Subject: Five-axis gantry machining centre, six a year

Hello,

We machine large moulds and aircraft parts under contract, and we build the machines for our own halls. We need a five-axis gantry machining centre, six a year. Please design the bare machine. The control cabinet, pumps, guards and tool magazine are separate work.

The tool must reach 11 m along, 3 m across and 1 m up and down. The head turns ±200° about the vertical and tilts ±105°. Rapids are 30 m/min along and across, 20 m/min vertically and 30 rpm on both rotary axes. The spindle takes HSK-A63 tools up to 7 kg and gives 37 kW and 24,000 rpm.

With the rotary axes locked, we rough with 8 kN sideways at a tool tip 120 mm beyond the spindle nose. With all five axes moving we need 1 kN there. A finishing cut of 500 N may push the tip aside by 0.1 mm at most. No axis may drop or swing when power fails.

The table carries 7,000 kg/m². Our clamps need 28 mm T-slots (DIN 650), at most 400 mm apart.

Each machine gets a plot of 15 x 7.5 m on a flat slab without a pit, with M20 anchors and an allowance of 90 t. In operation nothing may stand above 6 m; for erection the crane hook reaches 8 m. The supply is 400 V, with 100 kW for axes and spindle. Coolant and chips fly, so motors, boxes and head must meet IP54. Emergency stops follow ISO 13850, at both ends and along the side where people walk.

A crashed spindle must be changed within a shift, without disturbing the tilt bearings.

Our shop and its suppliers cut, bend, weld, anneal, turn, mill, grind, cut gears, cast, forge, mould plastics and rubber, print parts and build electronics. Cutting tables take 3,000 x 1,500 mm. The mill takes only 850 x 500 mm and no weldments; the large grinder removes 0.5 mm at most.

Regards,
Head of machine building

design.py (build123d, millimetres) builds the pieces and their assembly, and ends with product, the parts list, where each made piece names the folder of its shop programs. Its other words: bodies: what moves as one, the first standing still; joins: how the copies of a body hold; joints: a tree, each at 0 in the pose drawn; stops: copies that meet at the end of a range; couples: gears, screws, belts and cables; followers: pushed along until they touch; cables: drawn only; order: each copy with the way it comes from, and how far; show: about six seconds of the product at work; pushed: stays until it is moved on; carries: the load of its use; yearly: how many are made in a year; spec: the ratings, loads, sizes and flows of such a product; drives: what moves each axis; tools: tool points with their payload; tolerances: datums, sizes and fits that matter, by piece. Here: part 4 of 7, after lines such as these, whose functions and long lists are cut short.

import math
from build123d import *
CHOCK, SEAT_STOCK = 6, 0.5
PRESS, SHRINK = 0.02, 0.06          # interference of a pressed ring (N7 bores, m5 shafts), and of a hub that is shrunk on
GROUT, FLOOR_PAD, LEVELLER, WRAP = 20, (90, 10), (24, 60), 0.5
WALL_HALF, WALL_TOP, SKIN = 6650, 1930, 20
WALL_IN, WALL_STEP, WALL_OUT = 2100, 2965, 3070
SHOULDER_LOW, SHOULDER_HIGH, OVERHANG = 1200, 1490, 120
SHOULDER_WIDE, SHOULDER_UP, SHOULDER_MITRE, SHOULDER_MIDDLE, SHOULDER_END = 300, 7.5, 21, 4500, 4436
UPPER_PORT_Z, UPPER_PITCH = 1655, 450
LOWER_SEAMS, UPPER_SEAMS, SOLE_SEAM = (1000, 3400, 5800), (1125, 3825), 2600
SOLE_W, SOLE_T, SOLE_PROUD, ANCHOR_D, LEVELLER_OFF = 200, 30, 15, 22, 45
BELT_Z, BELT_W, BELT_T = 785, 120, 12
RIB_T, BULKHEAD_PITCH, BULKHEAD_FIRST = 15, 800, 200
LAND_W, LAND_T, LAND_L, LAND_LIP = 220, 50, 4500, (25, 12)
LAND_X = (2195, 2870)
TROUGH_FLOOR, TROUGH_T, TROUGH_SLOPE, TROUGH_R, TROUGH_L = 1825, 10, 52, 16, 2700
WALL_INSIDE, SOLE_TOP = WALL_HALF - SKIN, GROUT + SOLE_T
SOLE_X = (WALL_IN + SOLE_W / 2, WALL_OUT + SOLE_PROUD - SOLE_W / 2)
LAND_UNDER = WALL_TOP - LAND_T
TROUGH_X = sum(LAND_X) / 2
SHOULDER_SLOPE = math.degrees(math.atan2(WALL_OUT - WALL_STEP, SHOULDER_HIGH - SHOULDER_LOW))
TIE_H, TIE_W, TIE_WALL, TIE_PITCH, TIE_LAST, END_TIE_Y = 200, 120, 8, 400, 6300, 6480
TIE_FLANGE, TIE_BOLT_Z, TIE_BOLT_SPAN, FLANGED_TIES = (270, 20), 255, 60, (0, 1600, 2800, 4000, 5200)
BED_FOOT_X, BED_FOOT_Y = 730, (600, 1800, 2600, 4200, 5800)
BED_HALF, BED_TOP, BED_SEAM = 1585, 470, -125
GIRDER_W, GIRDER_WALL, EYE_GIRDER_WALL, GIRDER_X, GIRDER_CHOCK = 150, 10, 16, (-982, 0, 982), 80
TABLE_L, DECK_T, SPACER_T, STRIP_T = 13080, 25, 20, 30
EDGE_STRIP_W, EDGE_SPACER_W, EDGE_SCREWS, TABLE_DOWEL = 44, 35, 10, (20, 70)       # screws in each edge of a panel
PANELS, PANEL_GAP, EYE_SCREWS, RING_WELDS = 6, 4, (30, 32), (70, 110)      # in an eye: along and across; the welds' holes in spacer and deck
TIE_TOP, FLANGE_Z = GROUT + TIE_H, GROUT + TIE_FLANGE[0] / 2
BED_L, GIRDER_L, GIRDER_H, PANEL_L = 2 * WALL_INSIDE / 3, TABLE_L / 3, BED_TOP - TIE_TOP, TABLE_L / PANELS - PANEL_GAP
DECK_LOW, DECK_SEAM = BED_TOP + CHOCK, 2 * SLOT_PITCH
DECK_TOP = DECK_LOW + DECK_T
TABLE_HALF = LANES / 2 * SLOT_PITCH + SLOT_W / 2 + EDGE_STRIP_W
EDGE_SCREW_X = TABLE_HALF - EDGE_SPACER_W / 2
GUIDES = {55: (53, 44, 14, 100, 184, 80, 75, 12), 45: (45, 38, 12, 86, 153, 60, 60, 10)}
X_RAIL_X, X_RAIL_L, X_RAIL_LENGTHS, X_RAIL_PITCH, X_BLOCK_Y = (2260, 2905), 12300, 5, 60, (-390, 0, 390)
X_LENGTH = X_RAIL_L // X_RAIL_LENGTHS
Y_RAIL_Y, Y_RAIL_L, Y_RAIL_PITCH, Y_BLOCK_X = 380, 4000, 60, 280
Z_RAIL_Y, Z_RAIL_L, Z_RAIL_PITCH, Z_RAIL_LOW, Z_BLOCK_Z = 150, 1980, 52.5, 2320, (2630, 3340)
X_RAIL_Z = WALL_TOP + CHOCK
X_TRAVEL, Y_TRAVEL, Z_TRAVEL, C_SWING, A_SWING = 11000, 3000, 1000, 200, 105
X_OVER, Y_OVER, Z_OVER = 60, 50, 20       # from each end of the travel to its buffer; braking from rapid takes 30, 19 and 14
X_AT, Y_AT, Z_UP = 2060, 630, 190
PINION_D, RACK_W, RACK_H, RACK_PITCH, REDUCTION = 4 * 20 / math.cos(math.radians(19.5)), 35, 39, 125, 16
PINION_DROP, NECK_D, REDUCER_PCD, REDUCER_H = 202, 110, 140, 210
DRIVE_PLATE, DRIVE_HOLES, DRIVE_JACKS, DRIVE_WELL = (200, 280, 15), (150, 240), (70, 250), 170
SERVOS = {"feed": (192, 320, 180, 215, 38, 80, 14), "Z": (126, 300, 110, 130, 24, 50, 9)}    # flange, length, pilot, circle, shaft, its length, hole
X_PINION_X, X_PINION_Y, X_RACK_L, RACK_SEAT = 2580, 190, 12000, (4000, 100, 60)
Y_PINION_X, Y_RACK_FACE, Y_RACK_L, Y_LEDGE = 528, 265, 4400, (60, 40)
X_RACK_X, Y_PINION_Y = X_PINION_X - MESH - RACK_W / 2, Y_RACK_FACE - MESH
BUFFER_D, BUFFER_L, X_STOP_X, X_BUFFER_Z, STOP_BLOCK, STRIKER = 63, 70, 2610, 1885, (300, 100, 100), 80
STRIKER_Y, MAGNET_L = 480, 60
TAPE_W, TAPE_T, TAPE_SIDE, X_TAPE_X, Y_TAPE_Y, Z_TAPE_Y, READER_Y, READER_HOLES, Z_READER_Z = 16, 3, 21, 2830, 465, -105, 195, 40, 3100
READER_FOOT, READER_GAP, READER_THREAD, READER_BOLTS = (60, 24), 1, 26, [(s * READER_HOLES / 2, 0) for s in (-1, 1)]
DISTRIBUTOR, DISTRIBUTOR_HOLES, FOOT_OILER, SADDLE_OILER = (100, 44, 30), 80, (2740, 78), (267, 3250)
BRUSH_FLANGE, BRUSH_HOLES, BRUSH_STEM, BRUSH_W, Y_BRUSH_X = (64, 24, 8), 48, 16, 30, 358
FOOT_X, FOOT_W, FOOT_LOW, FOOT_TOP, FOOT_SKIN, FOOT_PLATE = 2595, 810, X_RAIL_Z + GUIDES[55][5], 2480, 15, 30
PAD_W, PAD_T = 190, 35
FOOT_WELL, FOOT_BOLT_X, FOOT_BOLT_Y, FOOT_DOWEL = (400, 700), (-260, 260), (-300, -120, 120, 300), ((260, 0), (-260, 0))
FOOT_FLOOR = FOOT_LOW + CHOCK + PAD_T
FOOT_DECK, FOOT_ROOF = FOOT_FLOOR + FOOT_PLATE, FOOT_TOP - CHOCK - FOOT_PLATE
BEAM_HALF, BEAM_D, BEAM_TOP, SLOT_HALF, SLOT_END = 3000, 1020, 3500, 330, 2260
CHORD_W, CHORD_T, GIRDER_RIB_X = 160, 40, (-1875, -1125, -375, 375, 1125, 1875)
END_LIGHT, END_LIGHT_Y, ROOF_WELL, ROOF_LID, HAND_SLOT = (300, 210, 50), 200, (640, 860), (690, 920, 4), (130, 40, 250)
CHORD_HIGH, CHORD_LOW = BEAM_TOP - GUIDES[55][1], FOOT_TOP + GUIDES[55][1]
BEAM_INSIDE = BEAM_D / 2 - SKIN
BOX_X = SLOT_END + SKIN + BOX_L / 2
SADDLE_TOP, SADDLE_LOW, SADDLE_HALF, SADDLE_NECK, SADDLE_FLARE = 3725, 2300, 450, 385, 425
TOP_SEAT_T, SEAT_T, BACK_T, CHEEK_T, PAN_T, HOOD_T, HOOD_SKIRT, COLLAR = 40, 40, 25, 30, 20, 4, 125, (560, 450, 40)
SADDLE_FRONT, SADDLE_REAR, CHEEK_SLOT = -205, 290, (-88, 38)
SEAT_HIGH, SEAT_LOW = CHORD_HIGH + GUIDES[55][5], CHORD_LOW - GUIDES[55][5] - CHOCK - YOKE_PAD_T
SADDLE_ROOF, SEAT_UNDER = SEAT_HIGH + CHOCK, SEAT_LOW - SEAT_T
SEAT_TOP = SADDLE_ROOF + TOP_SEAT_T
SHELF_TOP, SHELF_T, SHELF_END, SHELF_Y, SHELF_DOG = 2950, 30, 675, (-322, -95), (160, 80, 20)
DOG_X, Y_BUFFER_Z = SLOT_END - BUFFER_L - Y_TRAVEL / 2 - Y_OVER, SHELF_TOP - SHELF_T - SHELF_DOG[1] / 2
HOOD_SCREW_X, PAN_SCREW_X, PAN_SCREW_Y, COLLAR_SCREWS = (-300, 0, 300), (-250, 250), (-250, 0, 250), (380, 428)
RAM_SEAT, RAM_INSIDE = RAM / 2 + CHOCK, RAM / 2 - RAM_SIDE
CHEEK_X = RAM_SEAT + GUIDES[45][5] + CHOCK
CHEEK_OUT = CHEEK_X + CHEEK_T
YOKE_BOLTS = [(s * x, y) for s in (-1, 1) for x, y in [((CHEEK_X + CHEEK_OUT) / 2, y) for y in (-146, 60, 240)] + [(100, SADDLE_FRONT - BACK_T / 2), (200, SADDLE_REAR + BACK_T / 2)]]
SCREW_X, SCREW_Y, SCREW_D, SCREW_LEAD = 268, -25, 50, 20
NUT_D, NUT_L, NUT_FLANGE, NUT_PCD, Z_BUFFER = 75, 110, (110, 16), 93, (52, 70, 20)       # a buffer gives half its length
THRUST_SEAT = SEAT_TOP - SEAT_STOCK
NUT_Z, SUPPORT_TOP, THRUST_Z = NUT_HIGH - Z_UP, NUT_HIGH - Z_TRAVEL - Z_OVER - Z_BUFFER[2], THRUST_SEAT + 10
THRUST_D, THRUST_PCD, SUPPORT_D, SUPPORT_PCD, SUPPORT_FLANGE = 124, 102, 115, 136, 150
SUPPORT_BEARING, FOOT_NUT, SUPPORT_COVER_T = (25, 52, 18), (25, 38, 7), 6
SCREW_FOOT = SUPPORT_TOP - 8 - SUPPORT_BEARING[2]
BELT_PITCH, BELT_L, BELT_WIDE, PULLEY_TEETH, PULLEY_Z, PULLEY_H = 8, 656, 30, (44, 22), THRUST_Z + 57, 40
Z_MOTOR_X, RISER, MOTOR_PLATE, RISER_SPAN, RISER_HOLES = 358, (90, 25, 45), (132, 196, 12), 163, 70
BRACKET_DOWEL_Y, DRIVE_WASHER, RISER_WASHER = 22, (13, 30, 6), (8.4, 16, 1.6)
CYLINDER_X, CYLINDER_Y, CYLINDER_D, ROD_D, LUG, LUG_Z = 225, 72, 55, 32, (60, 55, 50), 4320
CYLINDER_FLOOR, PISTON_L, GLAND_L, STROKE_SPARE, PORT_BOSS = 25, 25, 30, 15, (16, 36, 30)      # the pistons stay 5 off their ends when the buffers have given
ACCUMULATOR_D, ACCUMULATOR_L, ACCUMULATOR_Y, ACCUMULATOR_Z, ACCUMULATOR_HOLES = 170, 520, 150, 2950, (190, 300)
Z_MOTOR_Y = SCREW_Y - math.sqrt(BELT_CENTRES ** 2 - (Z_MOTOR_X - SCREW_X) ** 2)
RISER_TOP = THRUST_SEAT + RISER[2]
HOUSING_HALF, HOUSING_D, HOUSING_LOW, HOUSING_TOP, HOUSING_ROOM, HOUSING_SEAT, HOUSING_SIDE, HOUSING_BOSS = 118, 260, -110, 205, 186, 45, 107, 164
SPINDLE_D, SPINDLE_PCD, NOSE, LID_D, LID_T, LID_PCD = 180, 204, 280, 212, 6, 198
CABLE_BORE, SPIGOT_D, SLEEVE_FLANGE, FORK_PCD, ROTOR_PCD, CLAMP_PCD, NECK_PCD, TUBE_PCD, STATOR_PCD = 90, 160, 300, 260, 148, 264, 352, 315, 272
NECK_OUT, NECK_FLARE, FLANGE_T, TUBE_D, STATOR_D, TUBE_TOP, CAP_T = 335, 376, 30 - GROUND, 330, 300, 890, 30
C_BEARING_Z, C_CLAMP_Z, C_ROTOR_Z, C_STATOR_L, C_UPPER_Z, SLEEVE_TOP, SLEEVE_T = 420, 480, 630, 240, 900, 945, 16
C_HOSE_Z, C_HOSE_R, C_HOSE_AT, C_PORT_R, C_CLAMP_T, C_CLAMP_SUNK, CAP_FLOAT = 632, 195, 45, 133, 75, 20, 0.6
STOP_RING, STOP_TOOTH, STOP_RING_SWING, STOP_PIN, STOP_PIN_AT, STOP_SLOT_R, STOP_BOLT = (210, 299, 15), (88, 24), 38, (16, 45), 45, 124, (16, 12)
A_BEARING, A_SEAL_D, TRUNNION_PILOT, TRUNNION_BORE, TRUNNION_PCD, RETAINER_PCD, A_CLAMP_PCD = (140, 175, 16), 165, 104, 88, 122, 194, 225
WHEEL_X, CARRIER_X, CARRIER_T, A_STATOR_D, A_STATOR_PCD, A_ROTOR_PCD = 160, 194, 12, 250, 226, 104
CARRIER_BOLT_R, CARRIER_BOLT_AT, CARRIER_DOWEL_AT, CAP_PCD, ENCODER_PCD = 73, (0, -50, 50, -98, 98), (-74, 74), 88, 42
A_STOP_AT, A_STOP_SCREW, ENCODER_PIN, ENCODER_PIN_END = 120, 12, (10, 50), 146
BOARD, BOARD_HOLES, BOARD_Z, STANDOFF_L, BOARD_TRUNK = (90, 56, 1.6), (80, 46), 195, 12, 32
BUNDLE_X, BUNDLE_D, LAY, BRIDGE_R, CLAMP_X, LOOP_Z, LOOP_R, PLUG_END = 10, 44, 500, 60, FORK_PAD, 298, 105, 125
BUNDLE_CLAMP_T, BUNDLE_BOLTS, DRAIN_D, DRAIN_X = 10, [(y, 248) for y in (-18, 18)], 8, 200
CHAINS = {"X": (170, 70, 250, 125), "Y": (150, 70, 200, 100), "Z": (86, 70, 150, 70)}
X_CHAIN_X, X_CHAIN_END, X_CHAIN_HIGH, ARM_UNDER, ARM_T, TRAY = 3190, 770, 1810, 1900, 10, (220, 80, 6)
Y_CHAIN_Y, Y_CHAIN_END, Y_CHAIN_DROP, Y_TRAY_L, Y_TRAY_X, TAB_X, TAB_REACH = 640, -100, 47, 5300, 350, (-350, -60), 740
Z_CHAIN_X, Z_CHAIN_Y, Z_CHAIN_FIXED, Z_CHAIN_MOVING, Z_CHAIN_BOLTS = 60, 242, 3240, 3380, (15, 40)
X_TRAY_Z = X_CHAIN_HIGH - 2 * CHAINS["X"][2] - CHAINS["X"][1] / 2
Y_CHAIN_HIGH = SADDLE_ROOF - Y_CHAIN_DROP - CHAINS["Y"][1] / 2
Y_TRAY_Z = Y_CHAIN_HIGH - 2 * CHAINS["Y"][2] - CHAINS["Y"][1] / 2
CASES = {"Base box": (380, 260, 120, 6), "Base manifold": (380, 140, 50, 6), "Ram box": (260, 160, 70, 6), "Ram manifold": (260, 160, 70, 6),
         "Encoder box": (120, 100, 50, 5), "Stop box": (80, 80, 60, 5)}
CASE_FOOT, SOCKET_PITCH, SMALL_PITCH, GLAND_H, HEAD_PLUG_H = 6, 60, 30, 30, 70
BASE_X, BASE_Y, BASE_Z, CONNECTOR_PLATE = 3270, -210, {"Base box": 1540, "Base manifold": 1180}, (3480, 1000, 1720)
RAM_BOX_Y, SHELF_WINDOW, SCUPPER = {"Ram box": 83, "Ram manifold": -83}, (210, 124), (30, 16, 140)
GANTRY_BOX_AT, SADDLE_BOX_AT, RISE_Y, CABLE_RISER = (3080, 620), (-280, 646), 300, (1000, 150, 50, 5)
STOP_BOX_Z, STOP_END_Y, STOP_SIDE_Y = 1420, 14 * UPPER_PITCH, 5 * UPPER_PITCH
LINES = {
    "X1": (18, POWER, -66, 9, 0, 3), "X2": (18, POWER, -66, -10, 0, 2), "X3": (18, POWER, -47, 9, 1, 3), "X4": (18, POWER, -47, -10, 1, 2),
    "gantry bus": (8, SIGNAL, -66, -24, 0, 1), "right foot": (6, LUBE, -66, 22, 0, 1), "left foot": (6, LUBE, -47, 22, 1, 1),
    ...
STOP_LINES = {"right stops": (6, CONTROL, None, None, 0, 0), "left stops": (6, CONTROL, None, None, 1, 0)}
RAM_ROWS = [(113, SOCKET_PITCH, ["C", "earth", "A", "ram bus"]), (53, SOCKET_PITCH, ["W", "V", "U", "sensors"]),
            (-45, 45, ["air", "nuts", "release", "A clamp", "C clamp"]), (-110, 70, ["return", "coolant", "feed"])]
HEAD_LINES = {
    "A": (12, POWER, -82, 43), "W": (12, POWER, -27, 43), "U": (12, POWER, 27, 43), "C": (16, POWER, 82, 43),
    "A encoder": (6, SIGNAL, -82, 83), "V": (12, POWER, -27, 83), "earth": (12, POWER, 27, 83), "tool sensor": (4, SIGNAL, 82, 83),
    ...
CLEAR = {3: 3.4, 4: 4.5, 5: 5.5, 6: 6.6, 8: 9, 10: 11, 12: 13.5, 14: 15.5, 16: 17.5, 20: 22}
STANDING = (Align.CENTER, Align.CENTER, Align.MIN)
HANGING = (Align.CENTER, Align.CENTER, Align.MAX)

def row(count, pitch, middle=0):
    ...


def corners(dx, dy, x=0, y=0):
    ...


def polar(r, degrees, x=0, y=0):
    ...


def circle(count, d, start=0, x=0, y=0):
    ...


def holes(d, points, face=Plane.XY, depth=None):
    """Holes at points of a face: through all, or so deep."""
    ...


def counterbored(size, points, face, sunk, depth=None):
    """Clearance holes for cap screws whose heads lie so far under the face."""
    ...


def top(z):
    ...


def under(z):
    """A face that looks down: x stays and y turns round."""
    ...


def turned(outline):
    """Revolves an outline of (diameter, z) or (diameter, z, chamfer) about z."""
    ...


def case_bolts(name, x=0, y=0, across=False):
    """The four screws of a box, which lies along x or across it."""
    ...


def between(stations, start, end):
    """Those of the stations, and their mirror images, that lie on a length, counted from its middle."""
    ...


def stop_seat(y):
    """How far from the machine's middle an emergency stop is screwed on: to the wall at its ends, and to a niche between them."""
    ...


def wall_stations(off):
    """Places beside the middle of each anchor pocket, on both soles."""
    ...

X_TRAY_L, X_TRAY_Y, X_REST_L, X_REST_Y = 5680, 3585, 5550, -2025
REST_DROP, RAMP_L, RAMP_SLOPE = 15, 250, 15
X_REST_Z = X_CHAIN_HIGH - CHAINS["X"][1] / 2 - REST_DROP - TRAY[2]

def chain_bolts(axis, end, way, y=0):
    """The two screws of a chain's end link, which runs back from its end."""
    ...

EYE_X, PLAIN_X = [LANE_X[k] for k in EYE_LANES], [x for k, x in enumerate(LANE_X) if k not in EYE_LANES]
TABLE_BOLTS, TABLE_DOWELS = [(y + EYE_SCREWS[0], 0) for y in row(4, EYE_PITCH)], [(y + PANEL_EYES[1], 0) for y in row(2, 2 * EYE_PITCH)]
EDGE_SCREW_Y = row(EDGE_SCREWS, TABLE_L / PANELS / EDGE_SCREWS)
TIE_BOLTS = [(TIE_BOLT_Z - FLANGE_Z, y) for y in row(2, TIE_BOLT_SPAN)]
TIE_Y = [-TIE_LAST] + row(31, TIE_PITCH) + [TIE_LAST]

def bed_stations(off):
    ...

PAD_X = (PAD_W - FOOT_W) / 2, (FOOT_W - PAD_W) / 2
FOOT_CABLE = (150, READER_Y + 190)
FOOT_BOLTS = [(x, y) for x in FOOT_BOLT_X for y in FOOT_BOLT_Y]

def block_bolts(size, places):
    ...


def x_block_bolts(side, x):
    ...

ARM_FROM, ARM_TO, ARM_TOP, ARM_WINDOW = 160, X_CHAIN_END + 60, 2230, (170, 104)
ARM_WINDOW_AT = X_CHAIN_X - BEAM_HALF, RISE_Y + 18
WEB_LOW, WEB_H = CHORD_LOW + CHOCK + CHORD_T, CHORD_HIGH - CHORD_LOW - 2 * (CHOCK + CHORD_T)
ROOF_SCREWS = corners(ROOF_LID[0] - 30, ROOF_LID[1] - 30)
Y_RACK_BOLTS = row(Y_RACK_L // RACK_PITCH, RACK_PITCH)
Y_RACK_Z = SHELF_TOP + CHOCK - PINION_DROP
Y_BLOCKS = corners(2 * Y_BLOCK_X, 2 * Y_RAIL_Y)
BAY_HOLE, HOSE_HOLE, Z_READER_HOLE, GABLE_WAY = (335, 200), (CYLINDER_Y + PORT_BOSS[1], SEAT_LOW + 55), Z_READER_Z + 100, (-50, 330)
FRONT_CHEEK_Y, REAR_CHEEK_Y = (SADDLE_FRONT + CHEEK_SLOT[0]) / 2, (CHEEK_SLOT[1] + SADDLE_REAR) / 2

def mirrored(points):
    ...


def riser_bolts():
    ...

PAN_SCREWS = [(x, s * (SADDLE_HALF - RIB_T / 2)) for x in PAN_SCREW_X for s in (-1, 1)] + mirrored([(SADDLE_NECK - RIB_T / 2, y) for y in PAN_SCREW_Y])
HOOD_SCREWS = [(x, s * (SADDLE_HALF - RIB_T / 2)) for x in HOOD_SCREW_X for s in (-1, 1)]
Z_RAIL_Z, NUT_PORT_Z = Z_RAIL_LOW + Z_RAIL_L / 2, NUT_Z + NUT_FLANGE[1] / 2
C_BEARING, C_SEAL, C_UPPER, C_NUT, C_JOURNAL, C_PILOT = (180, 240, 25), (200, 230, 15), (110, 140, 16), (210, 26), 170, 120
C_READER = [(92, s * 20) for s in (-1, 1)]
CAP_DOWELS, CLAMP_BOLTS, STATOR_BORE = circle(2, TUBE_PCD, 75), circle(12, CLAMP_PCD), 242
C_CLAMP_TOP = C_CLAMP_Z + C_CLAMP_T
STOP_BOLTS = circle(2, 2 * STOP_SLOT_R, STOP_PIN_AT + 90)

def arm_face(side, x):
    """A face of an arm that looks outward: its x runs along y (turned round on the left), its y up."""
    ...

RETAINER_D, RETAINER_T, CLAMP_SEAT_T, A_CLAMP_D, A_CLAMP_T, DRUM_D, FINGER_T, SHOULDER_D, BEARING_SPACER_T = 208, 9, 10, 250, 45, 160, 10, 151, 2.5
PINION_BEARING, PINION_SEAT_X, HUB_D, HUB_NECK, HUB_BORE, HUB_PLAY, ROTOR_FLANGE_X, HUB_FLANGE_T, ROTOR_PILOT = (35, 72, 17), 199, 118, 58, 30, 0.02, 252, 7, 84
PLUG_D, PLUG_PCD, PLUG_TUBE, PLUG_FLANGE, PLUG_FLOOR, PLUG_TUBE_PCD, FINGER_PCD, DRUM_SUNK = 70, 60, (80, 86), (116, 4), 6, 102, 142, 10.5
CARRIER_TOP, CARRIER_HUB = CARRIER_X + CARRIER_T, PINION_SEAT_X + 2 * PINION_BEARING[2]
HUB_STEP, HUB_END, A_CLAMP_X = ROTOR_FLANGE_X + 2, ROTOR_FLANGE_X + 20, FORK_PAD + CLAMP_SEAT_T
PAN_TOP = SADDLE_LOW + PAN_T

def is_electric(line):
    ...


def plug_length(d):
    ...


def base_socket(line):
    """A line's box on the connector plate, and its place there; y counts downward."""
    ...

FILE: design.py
RAM_SOCKETS = {name: (x, y) for y, pitch, names in RAM_ROWS for name, x in zip(names, row(len(names), pitch))}
ENCODER_PLUGS = [(d, y, CASES["Encoder box"][2] / 2) for d, y in zip((6, 6, 8), row(3, SMALL_PITCH))]


def case(name, *plugs):
    """A sealed box on z = 0, with its plugs, couplings and glands as (face, x, y, the line's diameter, length). Its screws lie outside the seal."""
    length, width, height, screw = CASES[name]
    with BuildPart() as box:
        with BuildSketch():
            RectangleRounded(length, width, 8)
        extrude(amount=height)
        with Locations((0, 0, CASE_FOOT)):
            Box(length - 40, width - 2 * CASE_FOOT, height - 2 * CASE_FOOT, align=STANDING, mode=Mode.SUBTRACT)
        counterbored(screw, case_bolts(name), top(height), height - CASE_FOOT)
        for face, x, y, d, long in plugs:
            with Locations(face), Locations((x, y)):
                Cylinder(min(2 * d + 8, 45) / 2, long, align=STANDING)
    return box.part


def make_base_case(name):
    lines = [(line[0], *base_socket(line)) for line in {**LINES, **STOP_LINES}.values()]
    return case(name, *[(top(CASES[name][2]), x, y, d, plug_length(d)) for d, box, x, y in lines if box == name])


def make_ram_case(name):
    """The trunk lines plug into its top. The head's cables plug in from below; its hoses come up through glands and are coupled inside, above the shelf."""
    electric, middle = name == "Ram box", RAM_BOX_Y[name]
    above = [(top(CASES[name][2]), x, y - middle, LINES[line][0], plug_length(LINES[line][0])) for line, (x, y) in RAM_SOCKETS.items() if is_electric(LINES[line]) == electric]
    below = [(under(0), line[2], middle - line[3], line[0], HEAD_PLUG_H if electric else GLAND_H) for line in HEAD_LINES.values() if is_electric(line) == electric]
    return case(name, *above, *below)


def make_encoder_box():
    return case("Encoder box", *[(Plane.YZ.offset(CASES["Encoder box"][0] / 2), y, z, d, plug_length(d)) for d, y, z in ENCODER_PLUGS])


def make_stop_box():
    length, _, height, _ = CASES["Stop box"]
    return case("Stop box", *[(Plane.YZ.offset(length / 2), y, height / 2, 6, GLAND_H) for y in row(2, SMALL_PITCH)])


def make_stop_button():
    with BuildPart() as button:
        turned([(0, 0), (60, 0), (60, 14, 3), (22, 14), (22, 26), (40, 26), (40, 40, 5), (0, 40)])
    return button.part


C_STATOR_TOP = TUBE_TOP - 4
C_LEAD = (0, -STATOR_PCD / 2 + 10)


def make_c_stator():
    """With its water jacket; leads and hoses leave by the stub on top."""
    with BuildPart() as stator:
        turned([(STATOR_BORE, C_STATOR_TOP - C_STATOR_L), (STATOR_D - CAP_FLOAT, C_STATOR_TOP - C_STATOR_L, 2), (STATOR_D - CAP_FLOAT, C_STATOR_TOP, 1), (STATOR_BORE, C_STATOR_TOP)])
        with Locations((*C_LEAD, C_STATOR_TOP)):
            Cylinder(22, CAP_T + 12, align=STANDING)
        holes(8, circle(8, STATOR_PCD, 22.5), top(C_STATOR_TOP), 20)
    return stator.part


def make_c_rotor():
    high = C_STATOR_TOP - 6
    with BuildPart() as rotor:
        turned([(C_PILOT + 0.04, C_ROTOR_Z, 1), (240, C_ROTOR_Z, 1), (240, high, 1), (204, high), (204, C_ROTOR_Z + 20), (C_PILOT + 0.04, C_ROTOR_Z + 20)])
        holes(CLEAR[8], circle(12, ROTOR_PCD))
    return rotor.part


def make_c_clamp():
    with BuildPart() as clamp:
        turned([(C_JOURNAL + 0.2, C_CLAMP_Z, 1), (288, C_CLAMP_Z, 1), (288, C_CLAMP_TOP, 1), (C_JOURNAL + 0.2, C_CLAMP_TOP, 1)])
        counterbored(10, CLAMP_BOLTS, top(C_CLAMP_TOP), C_CLAMP_SUNK)
        holes(STOP_BOLT[1], STOP_BOLTS, top(C_CLAMP_TOP), 22)
    return clamp.part


def make_c_encoder_ring():
    """Shrunk onto the sleeve, down to the upper bearing's inner ring."""
    bore, seat, low = C_UPPER[0] + PRESS - SHRINK, C_UPPER_Z + C_UPPER[2], TUBE_TOP + CAP_T + 1
    with BuildPart() as ring:
        turned([(bore, seat, 0.6), (122, seat, 0.6), (122, low), (150, low, 0.6), (150, low + 22, 0.6), (bore, low + 22, 0.6)])
    return ring.part


def make_c_reader():
    with BuildPart() as head:
        with Locations((76, 0, TUBE_TOP + CAP_T)):
            Box(28, 56, 20, align=(Align.MIN, Align.CENTER, Align.MIN))
        holes(CLEAR[4], C_READER)
    return head.part


A_STATOR_END = 283


def make_a_stator():
    with BuildPart() as stator:
        turned([(197, CARRIER_TOP), (A_STATOR_D - 0.06, CARRIER_TOP, 1), (A_STATOR_D - 0.06, A_STATOR_END, 3), (197, A_STATOR_END)])
        holes(5, circle(8, A_STATOR_PCD, 22.5), under(CARRIER_TOP), 16)
    return stator.part


def make_a_rotor():
    with BuildPart() as rotor:
        turned([(168, CARRIER_TOP + 5), (195, CARRIER_TOP + 5), (195, A_STATOR_END - 3), (168, A_STATOR_END - 3), (168, ROTOR_FLANGE_X + 10), (ROTOR_PILOT, ROTOR_FLANGE_X + 10),
                (ROTOR_PILOT, ROTOR_FLANGE_X, 0.5), (168, ROTOR_FLANGE_X)])
        holes(CLEAR[6], circle(6, A_ROTOR_PCD, 30))
    return rotor.part


A_STOPS = [polar(A_CLAMP_PCD / 2, -90 + s * A_STOP_AT) for s in (-1, 1)]


def make_a_clamp():
    high = A_CLAMP_X + A_CLAMP_T
    with BuildPart() as clamp:
        turned([(DRUM_D + 0.2, A_CLAMP_X, 1), (A_CLAMP_D, A_CLAMP_X, 1), (A_CLAMP_D, high, 1), (DRUM_D + 0.2, high, 1)])
        counterbored(8, circle(12, A_CLAMP_PCD, 15), top(high), 9)
        holes(A_STOP_SCREW, A_STOPS, top(high), 22)
    return clamp.part


ENCODER_HUB_END = ENCODER_PIN_END + 10


def make_a_encoder():
    """Its stator coupling takes up the hub's run-out and end play; the hub's screw is reached through its back."""
    with BuildPart() as case:
        turned([(24.2, 136), (58, 136, 2), (58, CARRIER_X, 1), (12, CARRIER_X), (12, ENCODER_HUB_END + 0.2), (24.2, ENCODER_HUB_END + 0.2)])
        holes(4, circle(3, ENCODER_PCD, -90), top(CARRIER_X), 12)
    return case.part


def make_a_encoder_hub():
    """Slides onto the pin, and one central screw draws it against the pin's end."""
    bore = ENCODER_PIN[0] + 0.02
    with BuildPart() as hub:
        turned([(bore, 122, 1), (24, 122), (24, ENCODER_HUB_END), (CLEAR[6], ENCODER_HUB_END), (CLEAR[6], ENCODER_PIN_END), (bore, ENCODER_PIN_END)])
    return hub.part


COLLAR_UNDER = HOUSING_LOW - 52


def make_spindle_body():
    """Stator, water jacket, hybrid bearings, release piston and encoder; the socket for all lines is in its flank."""
    with BuildPart() as body:
        turned([(100.4, 8 - NOSE), (142, 8 - NOSE, 3), (152, -232), (174, -204), (212, -178), (228, COLLAR_UNDER), (228, HOUSING_LOW, 1), (SPINDLE_D - 0.04, HOUSING_LOW),
                (SPINDLE_D - 0.04, HOUSING_TOP - 3, 2), (0, HOUSING_TOP - 3), (0, 150), (80.2, 150), (80.2, 100), (101, 100), (101, -120), (80.2, -120), (80.2, -250), (100.4, -250)])
        holes(CLEAR[10], circle(8, SPINDLE_PCD, 22.5))
        holes(18, circle(8, SPINDLE_PCD, 22.5), under(-200), 65)
        holes(PLUG_D, [(0, 0)], arm_face(1, SPINDLE_D / 2), 18)
    return body.part


def make_spindle_shaft():
    """The nose takes HSK-A63 (DIN 69893): taper 48 at 1:10, with the drawbar's collet inside."""
    with BuildPart() as shaft:
        turned([(48, -NOSE), (100, -NOSE, 2), (100, -250.2), (80, -250.2), (80, -119.8), (100, -119.8), (100, 99.8), (80, 99.8), (80, 149.8), (0, 149.8),
                (0, 10 - NOSE), (32, 10 - NOSE), (32, 34 - NOSE), (44.6, 34 - NOSE)])
    return shaft.part


def make_spindle_plug():
    with BuildPart() as plug:
        turned([(0, SPINDLE_D / 2 - 17.5), (PLUG_D - 0.1, SPINDLE_D / 2 - 17.5, 1), (PLUG_D - 0.1, PLUG_END, 1), (0, PLUG_END)])
        holes(4, circle(4, PLUG_PCD, 45), top(PLUG_END), 12)
    return plug.part


def make_bundle_clamp():    # its two halves are drawn as one
    with BuildPart() as clamp:
        with BuildSketch():
            with Locations((0, LOOP_Z - 15)):
                RectangleRounded(BUNDLE_D + 16, 90, 8)
        extrude(amount=BUNDLE_CLAMP_T)
        holes(BUNDLE_D, [(0, LOOP_Z)])
        holes(CLEAR[5], BUNDLE_BOLTS)
    return clamp.part


def make_standoff():
    with BuildPart() as post:
        with BuildSketch():
            RegularPolygon(2.75, 6, major_radius=False)
        extrude(amount=STANDOFF_L)
        Cylinder(1.5, 6, align=HANGING)
        holes(3, [(0, 0)], top(STANDOFF_L), 8)
    return post.part


# ---------------------------------------------------------------- where the copies stand

X, Y, Z = Vector(1, 0, 0), Vector(0, 1, 0), Vector(0, 0, 1)
PLACES, BODIES, BOXES = {}, {}, {}


def at(x, y, z, x_dir=X, z_dir=Z):
    return Plane((x, y, z), x_dir, z_dir).location


def lengthwise(x, y, z=0, flip=False, thick=SKIN):
    """An upright plate along the walls, with its lower face in x there."""
    return at(x + thick, y, z, -Y, -X) if flip else at(x, y, z, Y, X)


def crosswise(x, y, z=0, flip=False, thick=SKIN):
    """An upright plate across the machine, with its lower face in y there."""
    return at(x, y, z, -X, Y) if flip else at(x, y + thick, z, X, -Y)


def on(face, points):
    """Screws and pins at points of a face."""
    return [(face if isinstance(face, Location) else face.location) * Pos(*p) for p in points]


def each(poses, places):
    return [pose * place for pose in poses for place in places]


def fit(body, poses, table):
    """Enters the copies of a table in a body, once at each pose."""
    for name, places in table.items():
        for place in each(poses, places):
            PLACES.setdefault(name, []).append(place)
            BODIES.setdefault(body, []).append(f"{name}-{len(PLACES[name])}")


def run_of(x, start, end):
    """A length of wall plate, and its twin at the other end."""
    return [lengthwise(x, s * (start + end) / 2, flip=s < 0) for s in (-1, 1)]


def shoulder(y, flip=False):
    up, out = Vector(0, 0, 1).rotate(Axis.Y, -SHOULDER_SLOPE), Vector(1, 0, 0).rotate(Axis.Y, -SHOULDER_SLOPE)
    face = Vector(WALL_OUT, y, SHOULDER_LOW) + up * (SHOULDER_UP + SHOULDER_WIDE / 2)
    return at(*face, -Y, -out) if flip else at(*(face - out * SKIN), Y, out)


HERE, SIDES = [Location()], [Location(), Rot(0, 0, 180)]
X_RAIL_BOLTS, Y_RAIL_BOLTS, X_RACK_BOLTS = row(X_LENGTH // X_RAIL_PITCH, X_RAIL_PITCH), row(Y_RAIL_L // Y_RAIL_PITCH, Y_RAIL_PITCH), row(X_RACK_L // RACK_PITCH, RACK_PITCH)
X_RACK_Z, X_STOP_Y = TROUGH_FLOOR + RACK_SEAT[2] + CHOCK, X_TRAVEL / 2 + X_OVER + STRIKER_Y + BUFFER_L
X_TAPE_L, Y_TAPE_L, Z_TAPE_L = X_TRAVEL + 2 * X_OVER + 160, Y_TRAVEL + 2 * Y_OVER + 160, Z_TRAVEL + 2 * Z_OVER + 120
RAIL_GRIP = {size: GUIDES[size][1] - GUIDES[size][2] - 6 for size in GUIDES}
X_RAILS = [at(x, 0, X_RAIL_Z, Y) for x in X_RAIL_X]

X_LENGTHS = [Pos(y, 0, 0) for y in row(X_RAIL_LENGTHS, X_LENGTH)]
X_RACK, BELOW, LEVELLER_HEAD = at(X_RACK_X, 0, X_RACK_Z, Y), Pos(0, 0, -CHOCK), top(FLOOR_PAD[1] + LEVELLER[1])


def limit_magnets(tape, travel):
    """The control ends the travel. 2 further on a magnet trips the read head's limit sensor, and the slide brakes before it meets its buffer."""
    return on(tape, [(s * (travel / 2 + 2 + MAGNET_L / 2), TAPE_W / 2 + 6) for s in (-1, 1)])


X_TAPE = at(X_TAPE_X, READER_Y, X_RAIL_Z, Y)
fit("frame", SIDES, {
    "Wall grout": HERE,
    "Floor pad": on(top(0), wall_stations(LEVELLER_OFF)),
    "Middle sole": [at(x, 0, GROUT, Y) for x in SOLE_X],
    "End sole": [at(x, s * (SOLE_SEAM + WALL_INSIDE) / 2, GROUT, Y * s) for x in SOLE_X for s in (-1, 1)],
    "Bulkhead": [crosswise(TROUGH_X, s * (BULKHEAD_FIRST + k * BULKHEAD_PITCH) - RIB_T / 2, thick=RIB_T) for s in (-1, 1) for k in range(8)],
    "Outer middle plate": [lengthwise(WALL_OUT - SKIN, 0)],
    "Outer side plate": run_of(WALL_OUT - SKIN, *LOWER_SEAMS[:2]) + run_of(WALL_OUT - SKIN, *LOWER_SEAMS[1:]),
    "Outer end plate": run_of(WALL_OUT - SKIN, LOWER_SEAMS[2], WALL_INSIDE),
    "Inner middle plate": [lengthwise(WALL_IN, 0)],
    "Inner side plate": run_of(WALL_IN, *LOWER_SEAMS[:2]) + run_of(WALL_IN, *LOWER_SEAMS[1:]),
    "Inner end plate": run_of(WALL_IN, LOWER_SEAMS[2], WALL_INSIDE),
    "Outer upper middle plate": [lengthwise(WALL_STEP - SKIN, 0)],
    "Outer upper side plate": run_of(WALL_STEP - SKIN, *UPPER_SEAMS),
    "Outer upper end plate": run_of(WALL_STEP - SKIN, UPPER_SEAMS[1], WALL_INSIDE + OVERHANG),
    "Inner upper middle plate": [lengthwise(WALL_IN, 0)],
    "Inner upper side plate": run_of(WALL_IN, *UPPER_SEAMS),
    "Inner upper end plate": run_of(WALL_IN, UPPER_SEAMS[1], WALL_INSIDE + OVERHANG),
    "Shoulder middle": [shoulder(0)],
    "Shoulder end": [shoulder(s * (SHOULDER_MIDDLE + SHOULDER_END) / 2, s < 0) for s in (-1, 1)],
    "Wall belt": [lengthwise(WALL_OUT, y, BELT_Z + BELT_W / 2) for y in row(3, BED_L)],
    "Trough": [at(TROUGH_X, y, TROUGH_FLOOR, Y) for y in row(5, TROUGH_L)],
    "Inner land": [at(LAND_X[0], y, LAND_UNDER, Y) for y in row(3, LAND_L)],
    "Outer land": [at(LAND_X[1], y, LAND_UNDER, Y) for y in row(3, LAND_L)],
    "Land lip": [at(x + s * (LAND_W - LAND_LIP[0]) / 2, y, WALL_TOP, Y) for x, s in zip(LAND_X, (-1, 1)) for y in row(3, LAND_L)],
    "Right wall end": [at(TROUGH_X, WALL_HALF, 0)],
    "Left wall end": [at(TROUGH_X, -WALL_HALF, 0, -X)],
    "Rack seat": [at(X_RACK_X + (RACK_W - RACK_SEAT[1]) / 2, y, TROUGH_FLOOR, Y) for y in row(3, RACK_SEAT[0])],
    "Stop block": [at(X_STOP_X, s * (X_STOP_Y + STOP_BLOCK[0] / 2), TROUGH_FLOOR, Y * s) for s in (-1, 1)],
    "Buffer": [at(X_STOP_X, s * X_STOP_Y, X_BUFFER_Z, X, Y * -s) for s in (-1, 1)],
    "Levelling screw": on(LEVELLER_HEAD, wall_stations(LEVELLER_OFF)),
    "Inner rail chock": each([X_RAILS[0] * BELOW], X_LENGTHS),
    "Outer rail chock": each([X_RAILS[1] * BELOW], X_LENGTHS),
    "X rack chock": [X_RACK * BELOW],
    "X rail": each(X_RAILS, X_LENGTHS),
    "X rail screw": each(each(X_RAILS, X_LENGTHS), [Pos(x, 0, RAIL_GRIP[55]) for x in X_RAIL_BOLTS]),
    "X rack": [X_RACK],
    "X rack screw": on(X_RACK, [(x, 0, RACK_H - 9) for x in X_RACK_BOLTS]),
    "X scale": [X_TAPE],
    "X limit magnet": limit_magnets(X_TAPE, X_TRAVEL),
})

GIRDER_Y, PANEL_Y = row(3, GIRDER_L), row(PANELS, TABLE_L / PANELS)
TIE_FLANGES = [at(WALL_IN - CHOCK, y, FLANGE_Z, Z, -X) for y in between(FLANGED_TIES, -WALL_HALF, WALL_HALF)]
BED_FEET = [at(BED_FOOT_X, y, GROUT, Y) for y in between(BED_FOOT_Y, -WALL_HALF, WALL_HALF)]
EYE_GIRDERS = [at(x - EYE_SCREWS[1], y, TIE_TOP, Y) for x in EYE_X if x > 0 for y in GIRDER_Y]
GIRDERS, STRIP_LOW = [at(x, y, TIE_TOP, Y) for x in GIRDER_X for y in GIRDER_Y], DECK_TOP + SPACER_T


def panel_row(xs, z):
    """Pieces of the table's right half, in every panel."""
    return [at(x, y, z, Y) for x in xs if x > 0 for y in PANEL_Y]


fit("frame", SIDES, {
    "Tie flange": TIE_FLANGES,
    "Tie chock": each(TIE_FLANGES, [BELOW]),
    "Tie screw": each(TIE_FLANGES, on(top(TIE_FLANGE[1]), TIE_BOLTS)),
    "Bed foot": BED_FEET,
    "Eye girder": EYE_GIRDERS,
    "Eye chock": each(EYE_GIRDERS, [Pos(0, 0, GIRDER_H)]),
    "Bed side": [lengthwise(BED_HALF - SKIN, y, (TIE_TOP + BED_TOP) / 2) for y in row(3, BED_L)],
    "Right bed face": [crosswise(0, -WALL_HALF)],
    "Left bed face": [crosswise(0, -WALL_HALF)],
    "Bed cap": [at(0, -(WALL_HALF + TABLE_L / 2) / 2, BED_TOP)],
    "Deck plate": panel_row([(DECK_SEAM + TABLE_HALF) / 2], DECK_LOW),
    "Slot spacer": panel_row(PLAIN_X, DECK_TOP),
    "Eye spacer": panel_row(EYE_X, DECK_TOP),
    "Edge spacer": panel_row([EDGE_SCREW_X], DECK_TOP),
    "Table strip": panel_row(PLAIN_X, STRIP_LOW),
    "Eye strip": panel_row(EYE_X, STRIP_LOW),
    "Edge strip": panel_row([TABLE_HALF - EDGE_STRIP_W / 2], STRIP_LOW),
    "Edge screw": each(panel_row([EDGE_SCREW_X], DECK_LOW), on(under(0), [(y, 0) for y in EDGE_SCREW_Y])),
    "Table dowel": each(EYE_GIRDERS, on(top(STRIP_LOW - TABLE_DOWEL[1] - TIE_TOP), TABLE_DOWELS)),
    "Table screw": each(EYE_GIRDERS, on(top(STRIP_LOW - TIE_TOP), TABLE_BOLTS)),
})


def boxed(name, place):
    return {name: [place], "Box screw" if CASES[name][3] == 6 else "Small box screw": on(place * Pos(0, 0, CASE_FOOT), case_bolts(name))}


X_CHAIN_RUNS = X_TRAVEL / 2 + 300
X_BEND_Y = X_CHAIN_END + (X_CHAIN_RUNS + X_AT) / 2
fit("frame", HERE, {
    "Bed grout": HERE,
    "Floor pad": on(top(0), bed_stations(LEVELLER_OFF)),
    "Bed levelling screw": on(LEVELLER_HEAD, bed_stations(LEVELLER_OFF)),
    "Cross tie": [at(0, y, GROUT) for y in TIE_Y],
    "End tie": [at(0, s * END_TIE_Y, GROUT) for s in (-1, 1)],
    "Bed girder": GIRDERS,
    "Girder chock": each(GIRDERS, [Pos(0, 0, GIRDER_H)]),
    "Middle deck plate": [at(0, y, DECK_LOW, Y) for y in PANEL_Y],
    "Tray bracket": [crosswise(WALL_OUT, y, thick=RIB_T) for y in row(5, 1350, X_TRAY_Y)],
    "X chain tray": [at(X_CHAIN_X, X_TRAY_Y, X_TRAY_Z - TRAY[2], Y)],
    "Rest bracket": [crosswise(WALL_STEP, y - RIB_T / 2, thick=RIB_T) for y in row(5, 3 * UPPER_PITCH, X_REST_Y)],
    "X chain rest": [at(X_CHAIN_X, X_REST_Y, X_REST_Z, Y)],
    "Rest ramp": [at(X_CHAIN_X, X_REST_Y + X_REST_L / 2, X_REST_Z + TRAY[2], Y) * Rot(0, RAMP_SLOPE, 0)],
    "Connector plate": [crosswise(0, BASE_Y - RIB_T, thick=RIB_T)],
    "X chain": [at(X_CHAIN_X, X_BEND_Y, X_CHAIN_HIGH - CHAINS["X"][2], -Y, -X)],
    "Tray screw": [at(x, y, X_TRAY_Z - TRAY[2], X, -Z) for y, x in chain_bolts("X", X_CHAIN_END, 1, X_CHAIN_X)],
})
for name, z in BASE_Z.items():
    fit("frame", HERE, boxed(name, at(BASE_X, BASE_Y, z, X, Y)))
STOP_CHAINS = {1: (STOP_END_Y, -STOP_END_Y), -1: (STOP_SIDE_Y, STOP_END_Y, -STOP_SIDE_Y, -STOP_END_Y)}       # on each wall, as they are wired
for s, stations in STOP_CHAINS.items():
    fit("frame", [at(s * stop_seat(y), y, STOP_BOX_Z, Z, X * -s) for y in stations], {**boxed("Stop box", Location()), "Stop button": [Pos(0, 0, CASES["Stop box"][2])]})
fit("frame", [at(-stop_seat(y), y, STOP_BOX_Z, Z, X) for y in (STOP_SIDE_Y, -STOP_SIDE_Y)], {"Stop niche": HERE})

GANTRY = Pos(0, X_AT, 0)
FEET = each([GANTRY], SIDES)
X_READER = at(X_TAPE_X, READER_Y, FOOT_LOW, Y)


def reader(axis, place, plate):
    return {f"{axis} reader": [place], "Reader shim": [place], f"{axis} reader screw": on(place * Pos(0, 0, CHOCK + plate), READER_BOLTS)}


def oiler(distributor, brush):
    return {"Distributor": [distributor], "Distributor screw": on(distributor, [(x, 0, DISTRIBUTOR[2]) for x in row(2, DISTRIBUTOR_HOLES)]),
            "Oil brush": [brush], "Brush screw": on(brush * under(-BRUSH_FLANGE[2]).location, [(0, y) for y in row(2, BRUSH_HOLES)])}


fit("gantry", FEET, {
    "X block": each(X_RAILS, [Pos(y, 0, 0) for y in X_BLOCK_Y]),
    "Block chock": each(X_RAILS, [Pos(y, 0, GUIDES[55][5]) for y in X_BLOCK_Y]),
    "Inner pad": [at(FOOT_X + PAD_X[0], 0, FOOT_LOW + CHOCK, Y)],
    "Outer pad": [at(FOOT_X + PAD_X[1], 0, FOOT_LOW + CHOCK, Y)],
    "Foot floor": [at(FOOT_X, 0, FOOT_FLOOR)],
    "Foot face": [crosswise(FOOT_X, y, FOOT_DECK, thick=FOOT_SKIN) for y in (-BEAM_D / 2, BEAM_D / 2 - FOOT_SKIN)],
    "Foot side": [lengthwise(FOOT_X + x, 0, FOOT_DECK) for x in (-FOOT_W / 2, FOOT_W / 2 - FOOT_SKIN)],
    "Foot top": [at(FOOT_X, 0, FOOT_ROOF)],
    "Foot chock": [at(FOOT_X, 0, FOOT_TOP - CHOCK)],
    "Striker": [at(X_STOP_X, s * STRIKER_Y, (FOOT_FLOOR + X_BUFFER_Z - BUFFER_D / 2) / 2, Z, Y * -s) for s in (-1, 1)],
    "X block screw": on(top(FOOT_DECK), x_block_bolts(0, 0) + x_block_bolts(1, 0)),
    "Grommet": on(at(FOOT_X, 0, FOOT_DECK), [FOOT_CABLE]),
    **reader("X", X_READER, PAD_T),
    **oiler(at(*FOOT_OILER, FOOT_FLOOR, Y, -Z), at(X_PINION_X, 0, FOOT_FLOOR)),
    "Foot dowel": on(at(FOOT_X, 0, FOOT_ROOF + 3), FOOT_DOWEL),
    "Foot bolt": on(at(FOOT_X, 0, FOOT_TOP + FOOT_PLATE), FOOT_BOLTS),
    "Beam sole": [at(FOOT_X, 0, FOOT_TOP)],
    "Slot end": [lengthwise(SLOT_END, 0, FOOT_TOP + FOOT_PLATE)],
    "Beam end": [lengthwise(BEAM_HALF - SKIN, 0, FOOT_TOP + FOOT_PLATE)],
    "Beam roof": [at(BOX_X, 0, CHORD_HIGH - SKIN)],
    "Roof lid": [at(BOX_X, 0, CHORD_HIGH)],
    "Roof screw": on(at(BOX_X, 0, CHORD_HIGH + ROOF_LID[2]), ROOF_SCREWS),
    "Beam web": [crosswise(0, BEAM_INSIDE, FOOT_TOP, flip) for flip in (False, True)],
    "Slot web": [crosswise(s * SLOT_END / 2, SLOT_HALF, WEB_LOW + WEB_H / 2, thick=RIB_T) for s in (-1, 1)],
    "Chord": [at(0, SLOT_HALF + CHORD_W / 2, WEB_LOW, -X, -Z), at(0, SLOT_HALF + CHORD_W / 2, WEB_LOW + WEB_H)],
    "Girder rib": [lengthwise(x - RIB_T / 2, (SLOT_HALF + RIB_T + BEAM_INSIDE) / 2, WEB_LOW + WEB_H / 2) for x in GIRDER_RIB_X],
})

Y_RAILS = [at(0, s * Y_RAIL_Y, z, X, way) for z, way in ((CHORD_HIGH, Z), (CHORD_LOW, -Z)) for s in (-1, 1)]
Y_RACK, Y_TAPE = at(0, -Y_RACK_FACE - RACK_W / 2, Y_RACK_Z, -X), at(Y_CHAIN_END, Y_TAPE_Y, CHORD_HIGH)
GANTRY_BOX = at(*GANTRY_BOX_AT, ARM_UNDER + ARM_T, -Y)
Y_CHAIN_RUNS = Y_TRAVEL / 2 + 200
Y_BEND_X = Y_CHAIN_END - (Y_CHAIN_RUNS - Y_AT) / 2
fit("gantry", [GANTRY], {
    "Rack ledge": [at(0, Y_LEDGE[0] / 2 - SLOT_HALF, Y_RACK_Z - CHOCK - Y_LEDGE[1])],
    "Y rack chock": [Y_RACK * BELOW],
    "Y chain tray": [at(Y_TRAY_X, (BEAM_D + TRAY[0]) / 2, Y_TRAY_Z - TRAY[2])],
    "Chain arm": [at(BEAM_HALF, 0, ARM_UNDER)],
    "X chain end": [at(X_CHAIN_X, X_CHAIN_END + 25, ARM_UNDER, Y)],
    "Chain arm screw": [at(x, y, ARM_UNDER + ARM_T) for y, x in chain_bolts("X", X_CHAIN_END, 1, X_CHAIN_X)],
    "Cable riser": [at(X_CHAIN_X, ARM_WINDOW_AT[1] - ARM_WINDOW[1] / 2, ARM_UNDER + ARM_T + CABLE_RISER[0] / 2, Z, -Y)],
    **boxed("Encoder box", GANTRY_BOX),
    "Y rail chock": each(Y_RAILS[:1] + Y_RAILS[2:], [BELOW]),
    "Y scale chock": [Y_RAILS[1] * BELOW],
    "Y rail": Y_RAILS,
    "Y rail screw": each(Y_RAILS, [Pos(x, 0, RAIL_GRIP[55]) for x in Y_RAIL_BOLTS]),
    "Y rack": [Y_RACK],
    "Y rack screw": on(Y_RACK, [(x, 0, RACK_H - 9) for x in Y_RACK_BOLTS]),
    "Y scale": [Y_TAPE],
    "Y limit magnet": limit_magnets(Y_TAPE, Y_TRAVEL),
    "Buffer": [at(s * SLOT_END, -Y_PINION_Y, Y_BUFFER_Z, Y, X * -s) for s in (-1, 1)],
    "Y chain": [at(Y_BEND_X, Y_CHAIN_Y, Y_CHAIN_HIGH - CHAINS["Y"][2], X, -Y)],
    "Tray screw": on(at(0, 0, Y_TRAY_Z - TRAY[2], -X, -Z), [(-x, y) for x, y in chain_bolts("Y", Y_CHAIN_END, -1, Y_CHAIN_Y)]),
})

SADDLE = Pos(Y_AT, X_AT, 0)
RACK_DRIVES = each(FEET, [at(X_PINION_X, s * X_PINION_Y, FOOT_DECK + CHOCK) for s in (-1, 1)]) + [SADDLE * at(s * Y_PINION_X, -Y_PINION_Y, SHELF_TOP + CHOCK, Y) for s in (1, -1)]
DRIVE_NAMES = ["X1", "X2", "X3", "X4", "Y1", "Y2"]
for drive, pose in zip(DRIVE_NAMES, RACK_DRIVES):
    fit("gantry" if drive[0] == "X" else "saddle", [pose], {
        "Drive chock": [BELOW],
        "Drive plate": HERE,
        "Drive washer": on(top(DRIVE_PLATE[2]), corners(*DRIVE_HOLES)),
        "Drive plate screw": on(top(DRIVE_PLATE[2] + DRIVE_WASHER[2]), corners(*DRIVE_HOLES)),
        "Reducer case": HERE,
        "Reducer screw": on(under(0), circle(8, REDUCER_PCD, 22.5)),
        "Feed motor": [Pos(0, 0, REDUCER_H)],
        "Feed motor screw": on(top(REDUCER_H + 14), circle(4, SERVOS["feed"][3], 45)),
    })
    fit(f"{drive} pinion", [pose], {f"{drive[0]} pinion": HERE, "Reducer output": HERE})
    fit(f"{drive} rotor", [pose], {"Reducer input": HERE, "Feed motor rotor": [Pos(0, 0, REDUCER_H)]})


def both_sides(x, y, z, z_dir=Z):
    return [at(s * x, y, z, X * s, z_dir) for s in (1, -1)]


def ram_flank(side, y, z, x=RAM_SEAT):
    """On a side of the ram, or on a cheek beside it: x up, z outward."""
    return at(side * x, y, z, Z, X * side)


SCREW_AXES, Z_MOTORS = both_sides(SCREW_X, SCREW_Y, 0), both_sides(Z_MOTOR_X, Z_MOTOR_Y, RISER_TOP)
Z_RAILS = [ram_flank(s, y, Z_RAIL_Z) for s in (1, -1) for y in (-Z_RAIL_Y, Z_RAIL_Y)]
SADDLE_BOX = at(*SADDLE_BOX_AT, SEAT_TOP)
Y_READER, Z_READER = at(Y_CHAIN_END, Y_TAPE_Y, SEAT_HIGH), ram_flank(1, Z_TAPE_Y, Z_READER_Z, CHEEK_X - CHOCK)
ACCUMULATORS = [at(s * CHEEK_OUT, ACCUMULATOR_Y, ACCUMULATOR_Z, Y * s, X * s) for s in (1, -1)]
HOOD_Z, Z_CHAIN_RUNS = SADDLE_TOP - HOOD_T, 760
Z_BEND_Z = (Z_CHAIN_FIXED + Z_CHAIN_MOVING - Z_CHAIN_RUNS) / 2
GABLE_Y = SADDLE_HALF - RIB_T
fit("saddle", [SADDLE], {
    "Y block": each(Y_RAILS, [Pos(s * Y_BLOCK_X, 0, 0) for s in (-1, 1)]),
    "Block chock": each(Y_RAILS, [Pos(s * Y_BLOCK_X, 0, GUIDES[55][5]) for s in (-1, 1)]),
    "Saddle front": [crosswise(0, SADDLE_FRONT - BACK_T, SEAT_LOW, thick=BACK_T)],
    "Saddle back": [crosswise(0, SADDLE_REAR, SEAT_LOW, True)],
    "Front cheek": [lengthwise(x, FRONT_CHEEK_Y, SEAT_LOW) for x in (CHEEK_X, -CHEEK_OUT)],
    "Rear cheek": [lengthwise(x, REAR_CHEEK_Y, SEAT_LOW) for x in (CHEEK_X, -CHEEK_OUT)],
    "Top seat": [at(0, 0, SADDLE_ROOF)],
    "Front gable": [crosswise(0, -SADDLE_HALF, SEAT_TOP, thick=RIB_T)],
    "Rear gable": [crosswise(0, GABLE_Y, SEAT_TOP, thick=RIB_T)],
    "Drive shelf": [at(Y_PINION_X, -Y_PINION_Y, SHELF_TOP - SHELF_T), at(-Y_PINION_X, -Y_PINION_Y, SHELF_TOP, -X, -Z)],
    "Shelf gusset": [crosswise(s * CHEEK_OUT, SHELF_Y[1] - RIB_T, SHELF_TOP - SHELF_T, s < 0, RIB_T) for s in (1, -1)],
    "Shelf dog": [at(s * DOG_X, -Y_PINION_Y, Y_BUFFER_Z, Y, X * -s) for s in (1, -1)],
    "Bottom seat": [at(0, 0, SEAT_UNDER)],
    "Yoke pad": [at(0, s * Y_RAIL_Y, SEAT_LOW) for s in (-1, 1)],
    "Yoke gable": [at(0, y, SEAT_UNDER, X, Y) for y in (-SADDLE_HALF, GABLE_Y)],
    "Yoke skirt": [lengthwise(x, 0, PAN_TOP) for x in (SADDLE_NECK - RIB_T, -SADDLE_NECK)],
    "Saddle pan": [at(0, 0, SADDLE_LOW)],
    "Saddle hood": [at(0, 0, HOOD_Z)],
    "Ram collar": [at(0, 0, SADDLE_TOP)],
    "Upper block screw": on(top(SEAT_TOP), block_bolts(55, Y_BLOCKS)),
    "Lower block screw": on(under(SEAT_UNDER), block_bolts(55, Y_BLOCKS)),
    "Yoke shim": on(top(SEAT_LOW), YOKE_BOLTS),
    "Yoke screw": [at(x, y, SEAT_UNDER, X, -Z) for x, y in YOKE_BOLTS],
    "Pan screw": on(under(SADDLE_LOW), PAN_SCREWS),
    "Hood screw": on(top(SADDLE_TOP), HOOD_SCREWS),
    "Collar screw": on(under(HOOD_Z), corners(*COLLAR_SCREWS)),
    "Z block": each(Z_RAILS, [Pos(z - Z_RAIL_Z, 0, 0) for z in Z_BLOCK_Z]),
    "Z block chock": each(Z_RAILS, [Pos(z - Z_RAIL_Z, 0, GUIDES[45][5]) for z in Z_BLOCK_Z]),
    "Z block screw": each(Z_RAILS, on(top(CHEEK_OUT - RAM_SEAT), block_bolts(45, [(z - Z_RAIL_Z, 0) for z in Z_BLOCK_Z]))),
    "Thrust housing": each(SCREW_AXES, [Pos(0, 0, THRUST_SEAT)]),
    "Thrust bearing outer": each(SCREW_AXES, [Pos(0, 0, THRUST_Z)]),
    "Thrust cap": each(SCREW_AXES, [Pos(0, 0, THRUST_Z + 34)]),
    "Thrust screw": each(SCREW_AXES, on(top(THRUST_Z + 44), circle(6, THRUST_PCD, 30))),
    "Support housing": each(SCREW_AXES, [Pos(0, 0, SEAT_UNDER)]),
    "Support bearing outer": each(SCREW_AXES, [Pos(0, 0, SCREW_FOOT)]),
    "Support cover": each(SCREW_AXES, [Pos(0, 0, SEAT_UNDER - 12)]),
    "Support screw": each(SCREW_AXES, on(under(SEAT_UNDER - 12 - SUPPORT_COVER_T), circle(4, SUPPORT_PCD, 45))),
    "Lower Z buffer": each(SCREW_AXES, [Pos(0, 0, SUPPORT_TOP)]),
    "Upper Z buffer": each(SCREW_AXES, [Pos(0, 0, THRUST_SEAT - Z_BUFFER[2])]),
    "Motor riser": [p for s in (-1, 1) for p in both_sides(SADDLE_NECK - RISER[0] / 2, Z_MOTOR_Y + s * RISER_SPAN / 2, THRUST_SEAT)],
    "Z motor plate": Z_MOTORS,
    "Riser washer": on(top(RISER_TOP + MOTOR_PLATE[2]), mirrored(riser_bolts())),
    "Riser screw": on(top(RISER_TOP + MOTOR_PLATE[2] + RISER_WASHER[2]), mirrored(riser_bolts())),
    "Z motor": each(Z_MOTORS, [under(0).location]),
    "Z motor screw": each(Z_MOTORS, on(under(-14), circle(4, SERVOS["Z"][3], 45))),
    "Z belt": [at(s * SCREW_X, SCREW_Y, PULLEY_Z + 5, (s * (Z_MOTOR_X - SCREW_X), Z_MOTOR_Y - SCREW_Y, 0)) for s in (1, -1)],
    "Cylinder barrel": [at(s * CYLINDER_X, CYLINDER_Y, 0, (s * PORT_BOSS[0], PORT_BOSS[1], 0)) for s in (1, -1)],
    "Cylinder screw": both_sides(CYLINDER_X, CYLINDER_Y, SADDLE_LOW, -Z),
    "Accumulator": ACCUMULATORS,
    "Accumulator screw": each(ACCUMULATORS, on(top(8), corners(*ACCUMULATOR_HOLES))),
    "Wide grommet": on(top(SEAT_TOP), mirrored([BAY_HOLE])) + [ram_flank(s, *HOSE_HOLE, CHEEK_OUT) for s in (1, -1)],
    **reader("Y", Y_READER, TOP_SEAT_T),
    **boxed("Encoder box", SADDLE_BOX),
    "Y chain end": [at(Y_CHAIN_END - 25, Y_CHAIN_Y, SADDLE_ROOF)],
    "Y chain screw": on(top(SEAT_TOP), chain_bolts("Y", Y_CHAIN_END, -1, Y_CHAIN_Y)),
    "Z chain": [at(Z_CHAIN_X, Z_CHAIN_Y, Z_BEND_Z, Z, Y)],
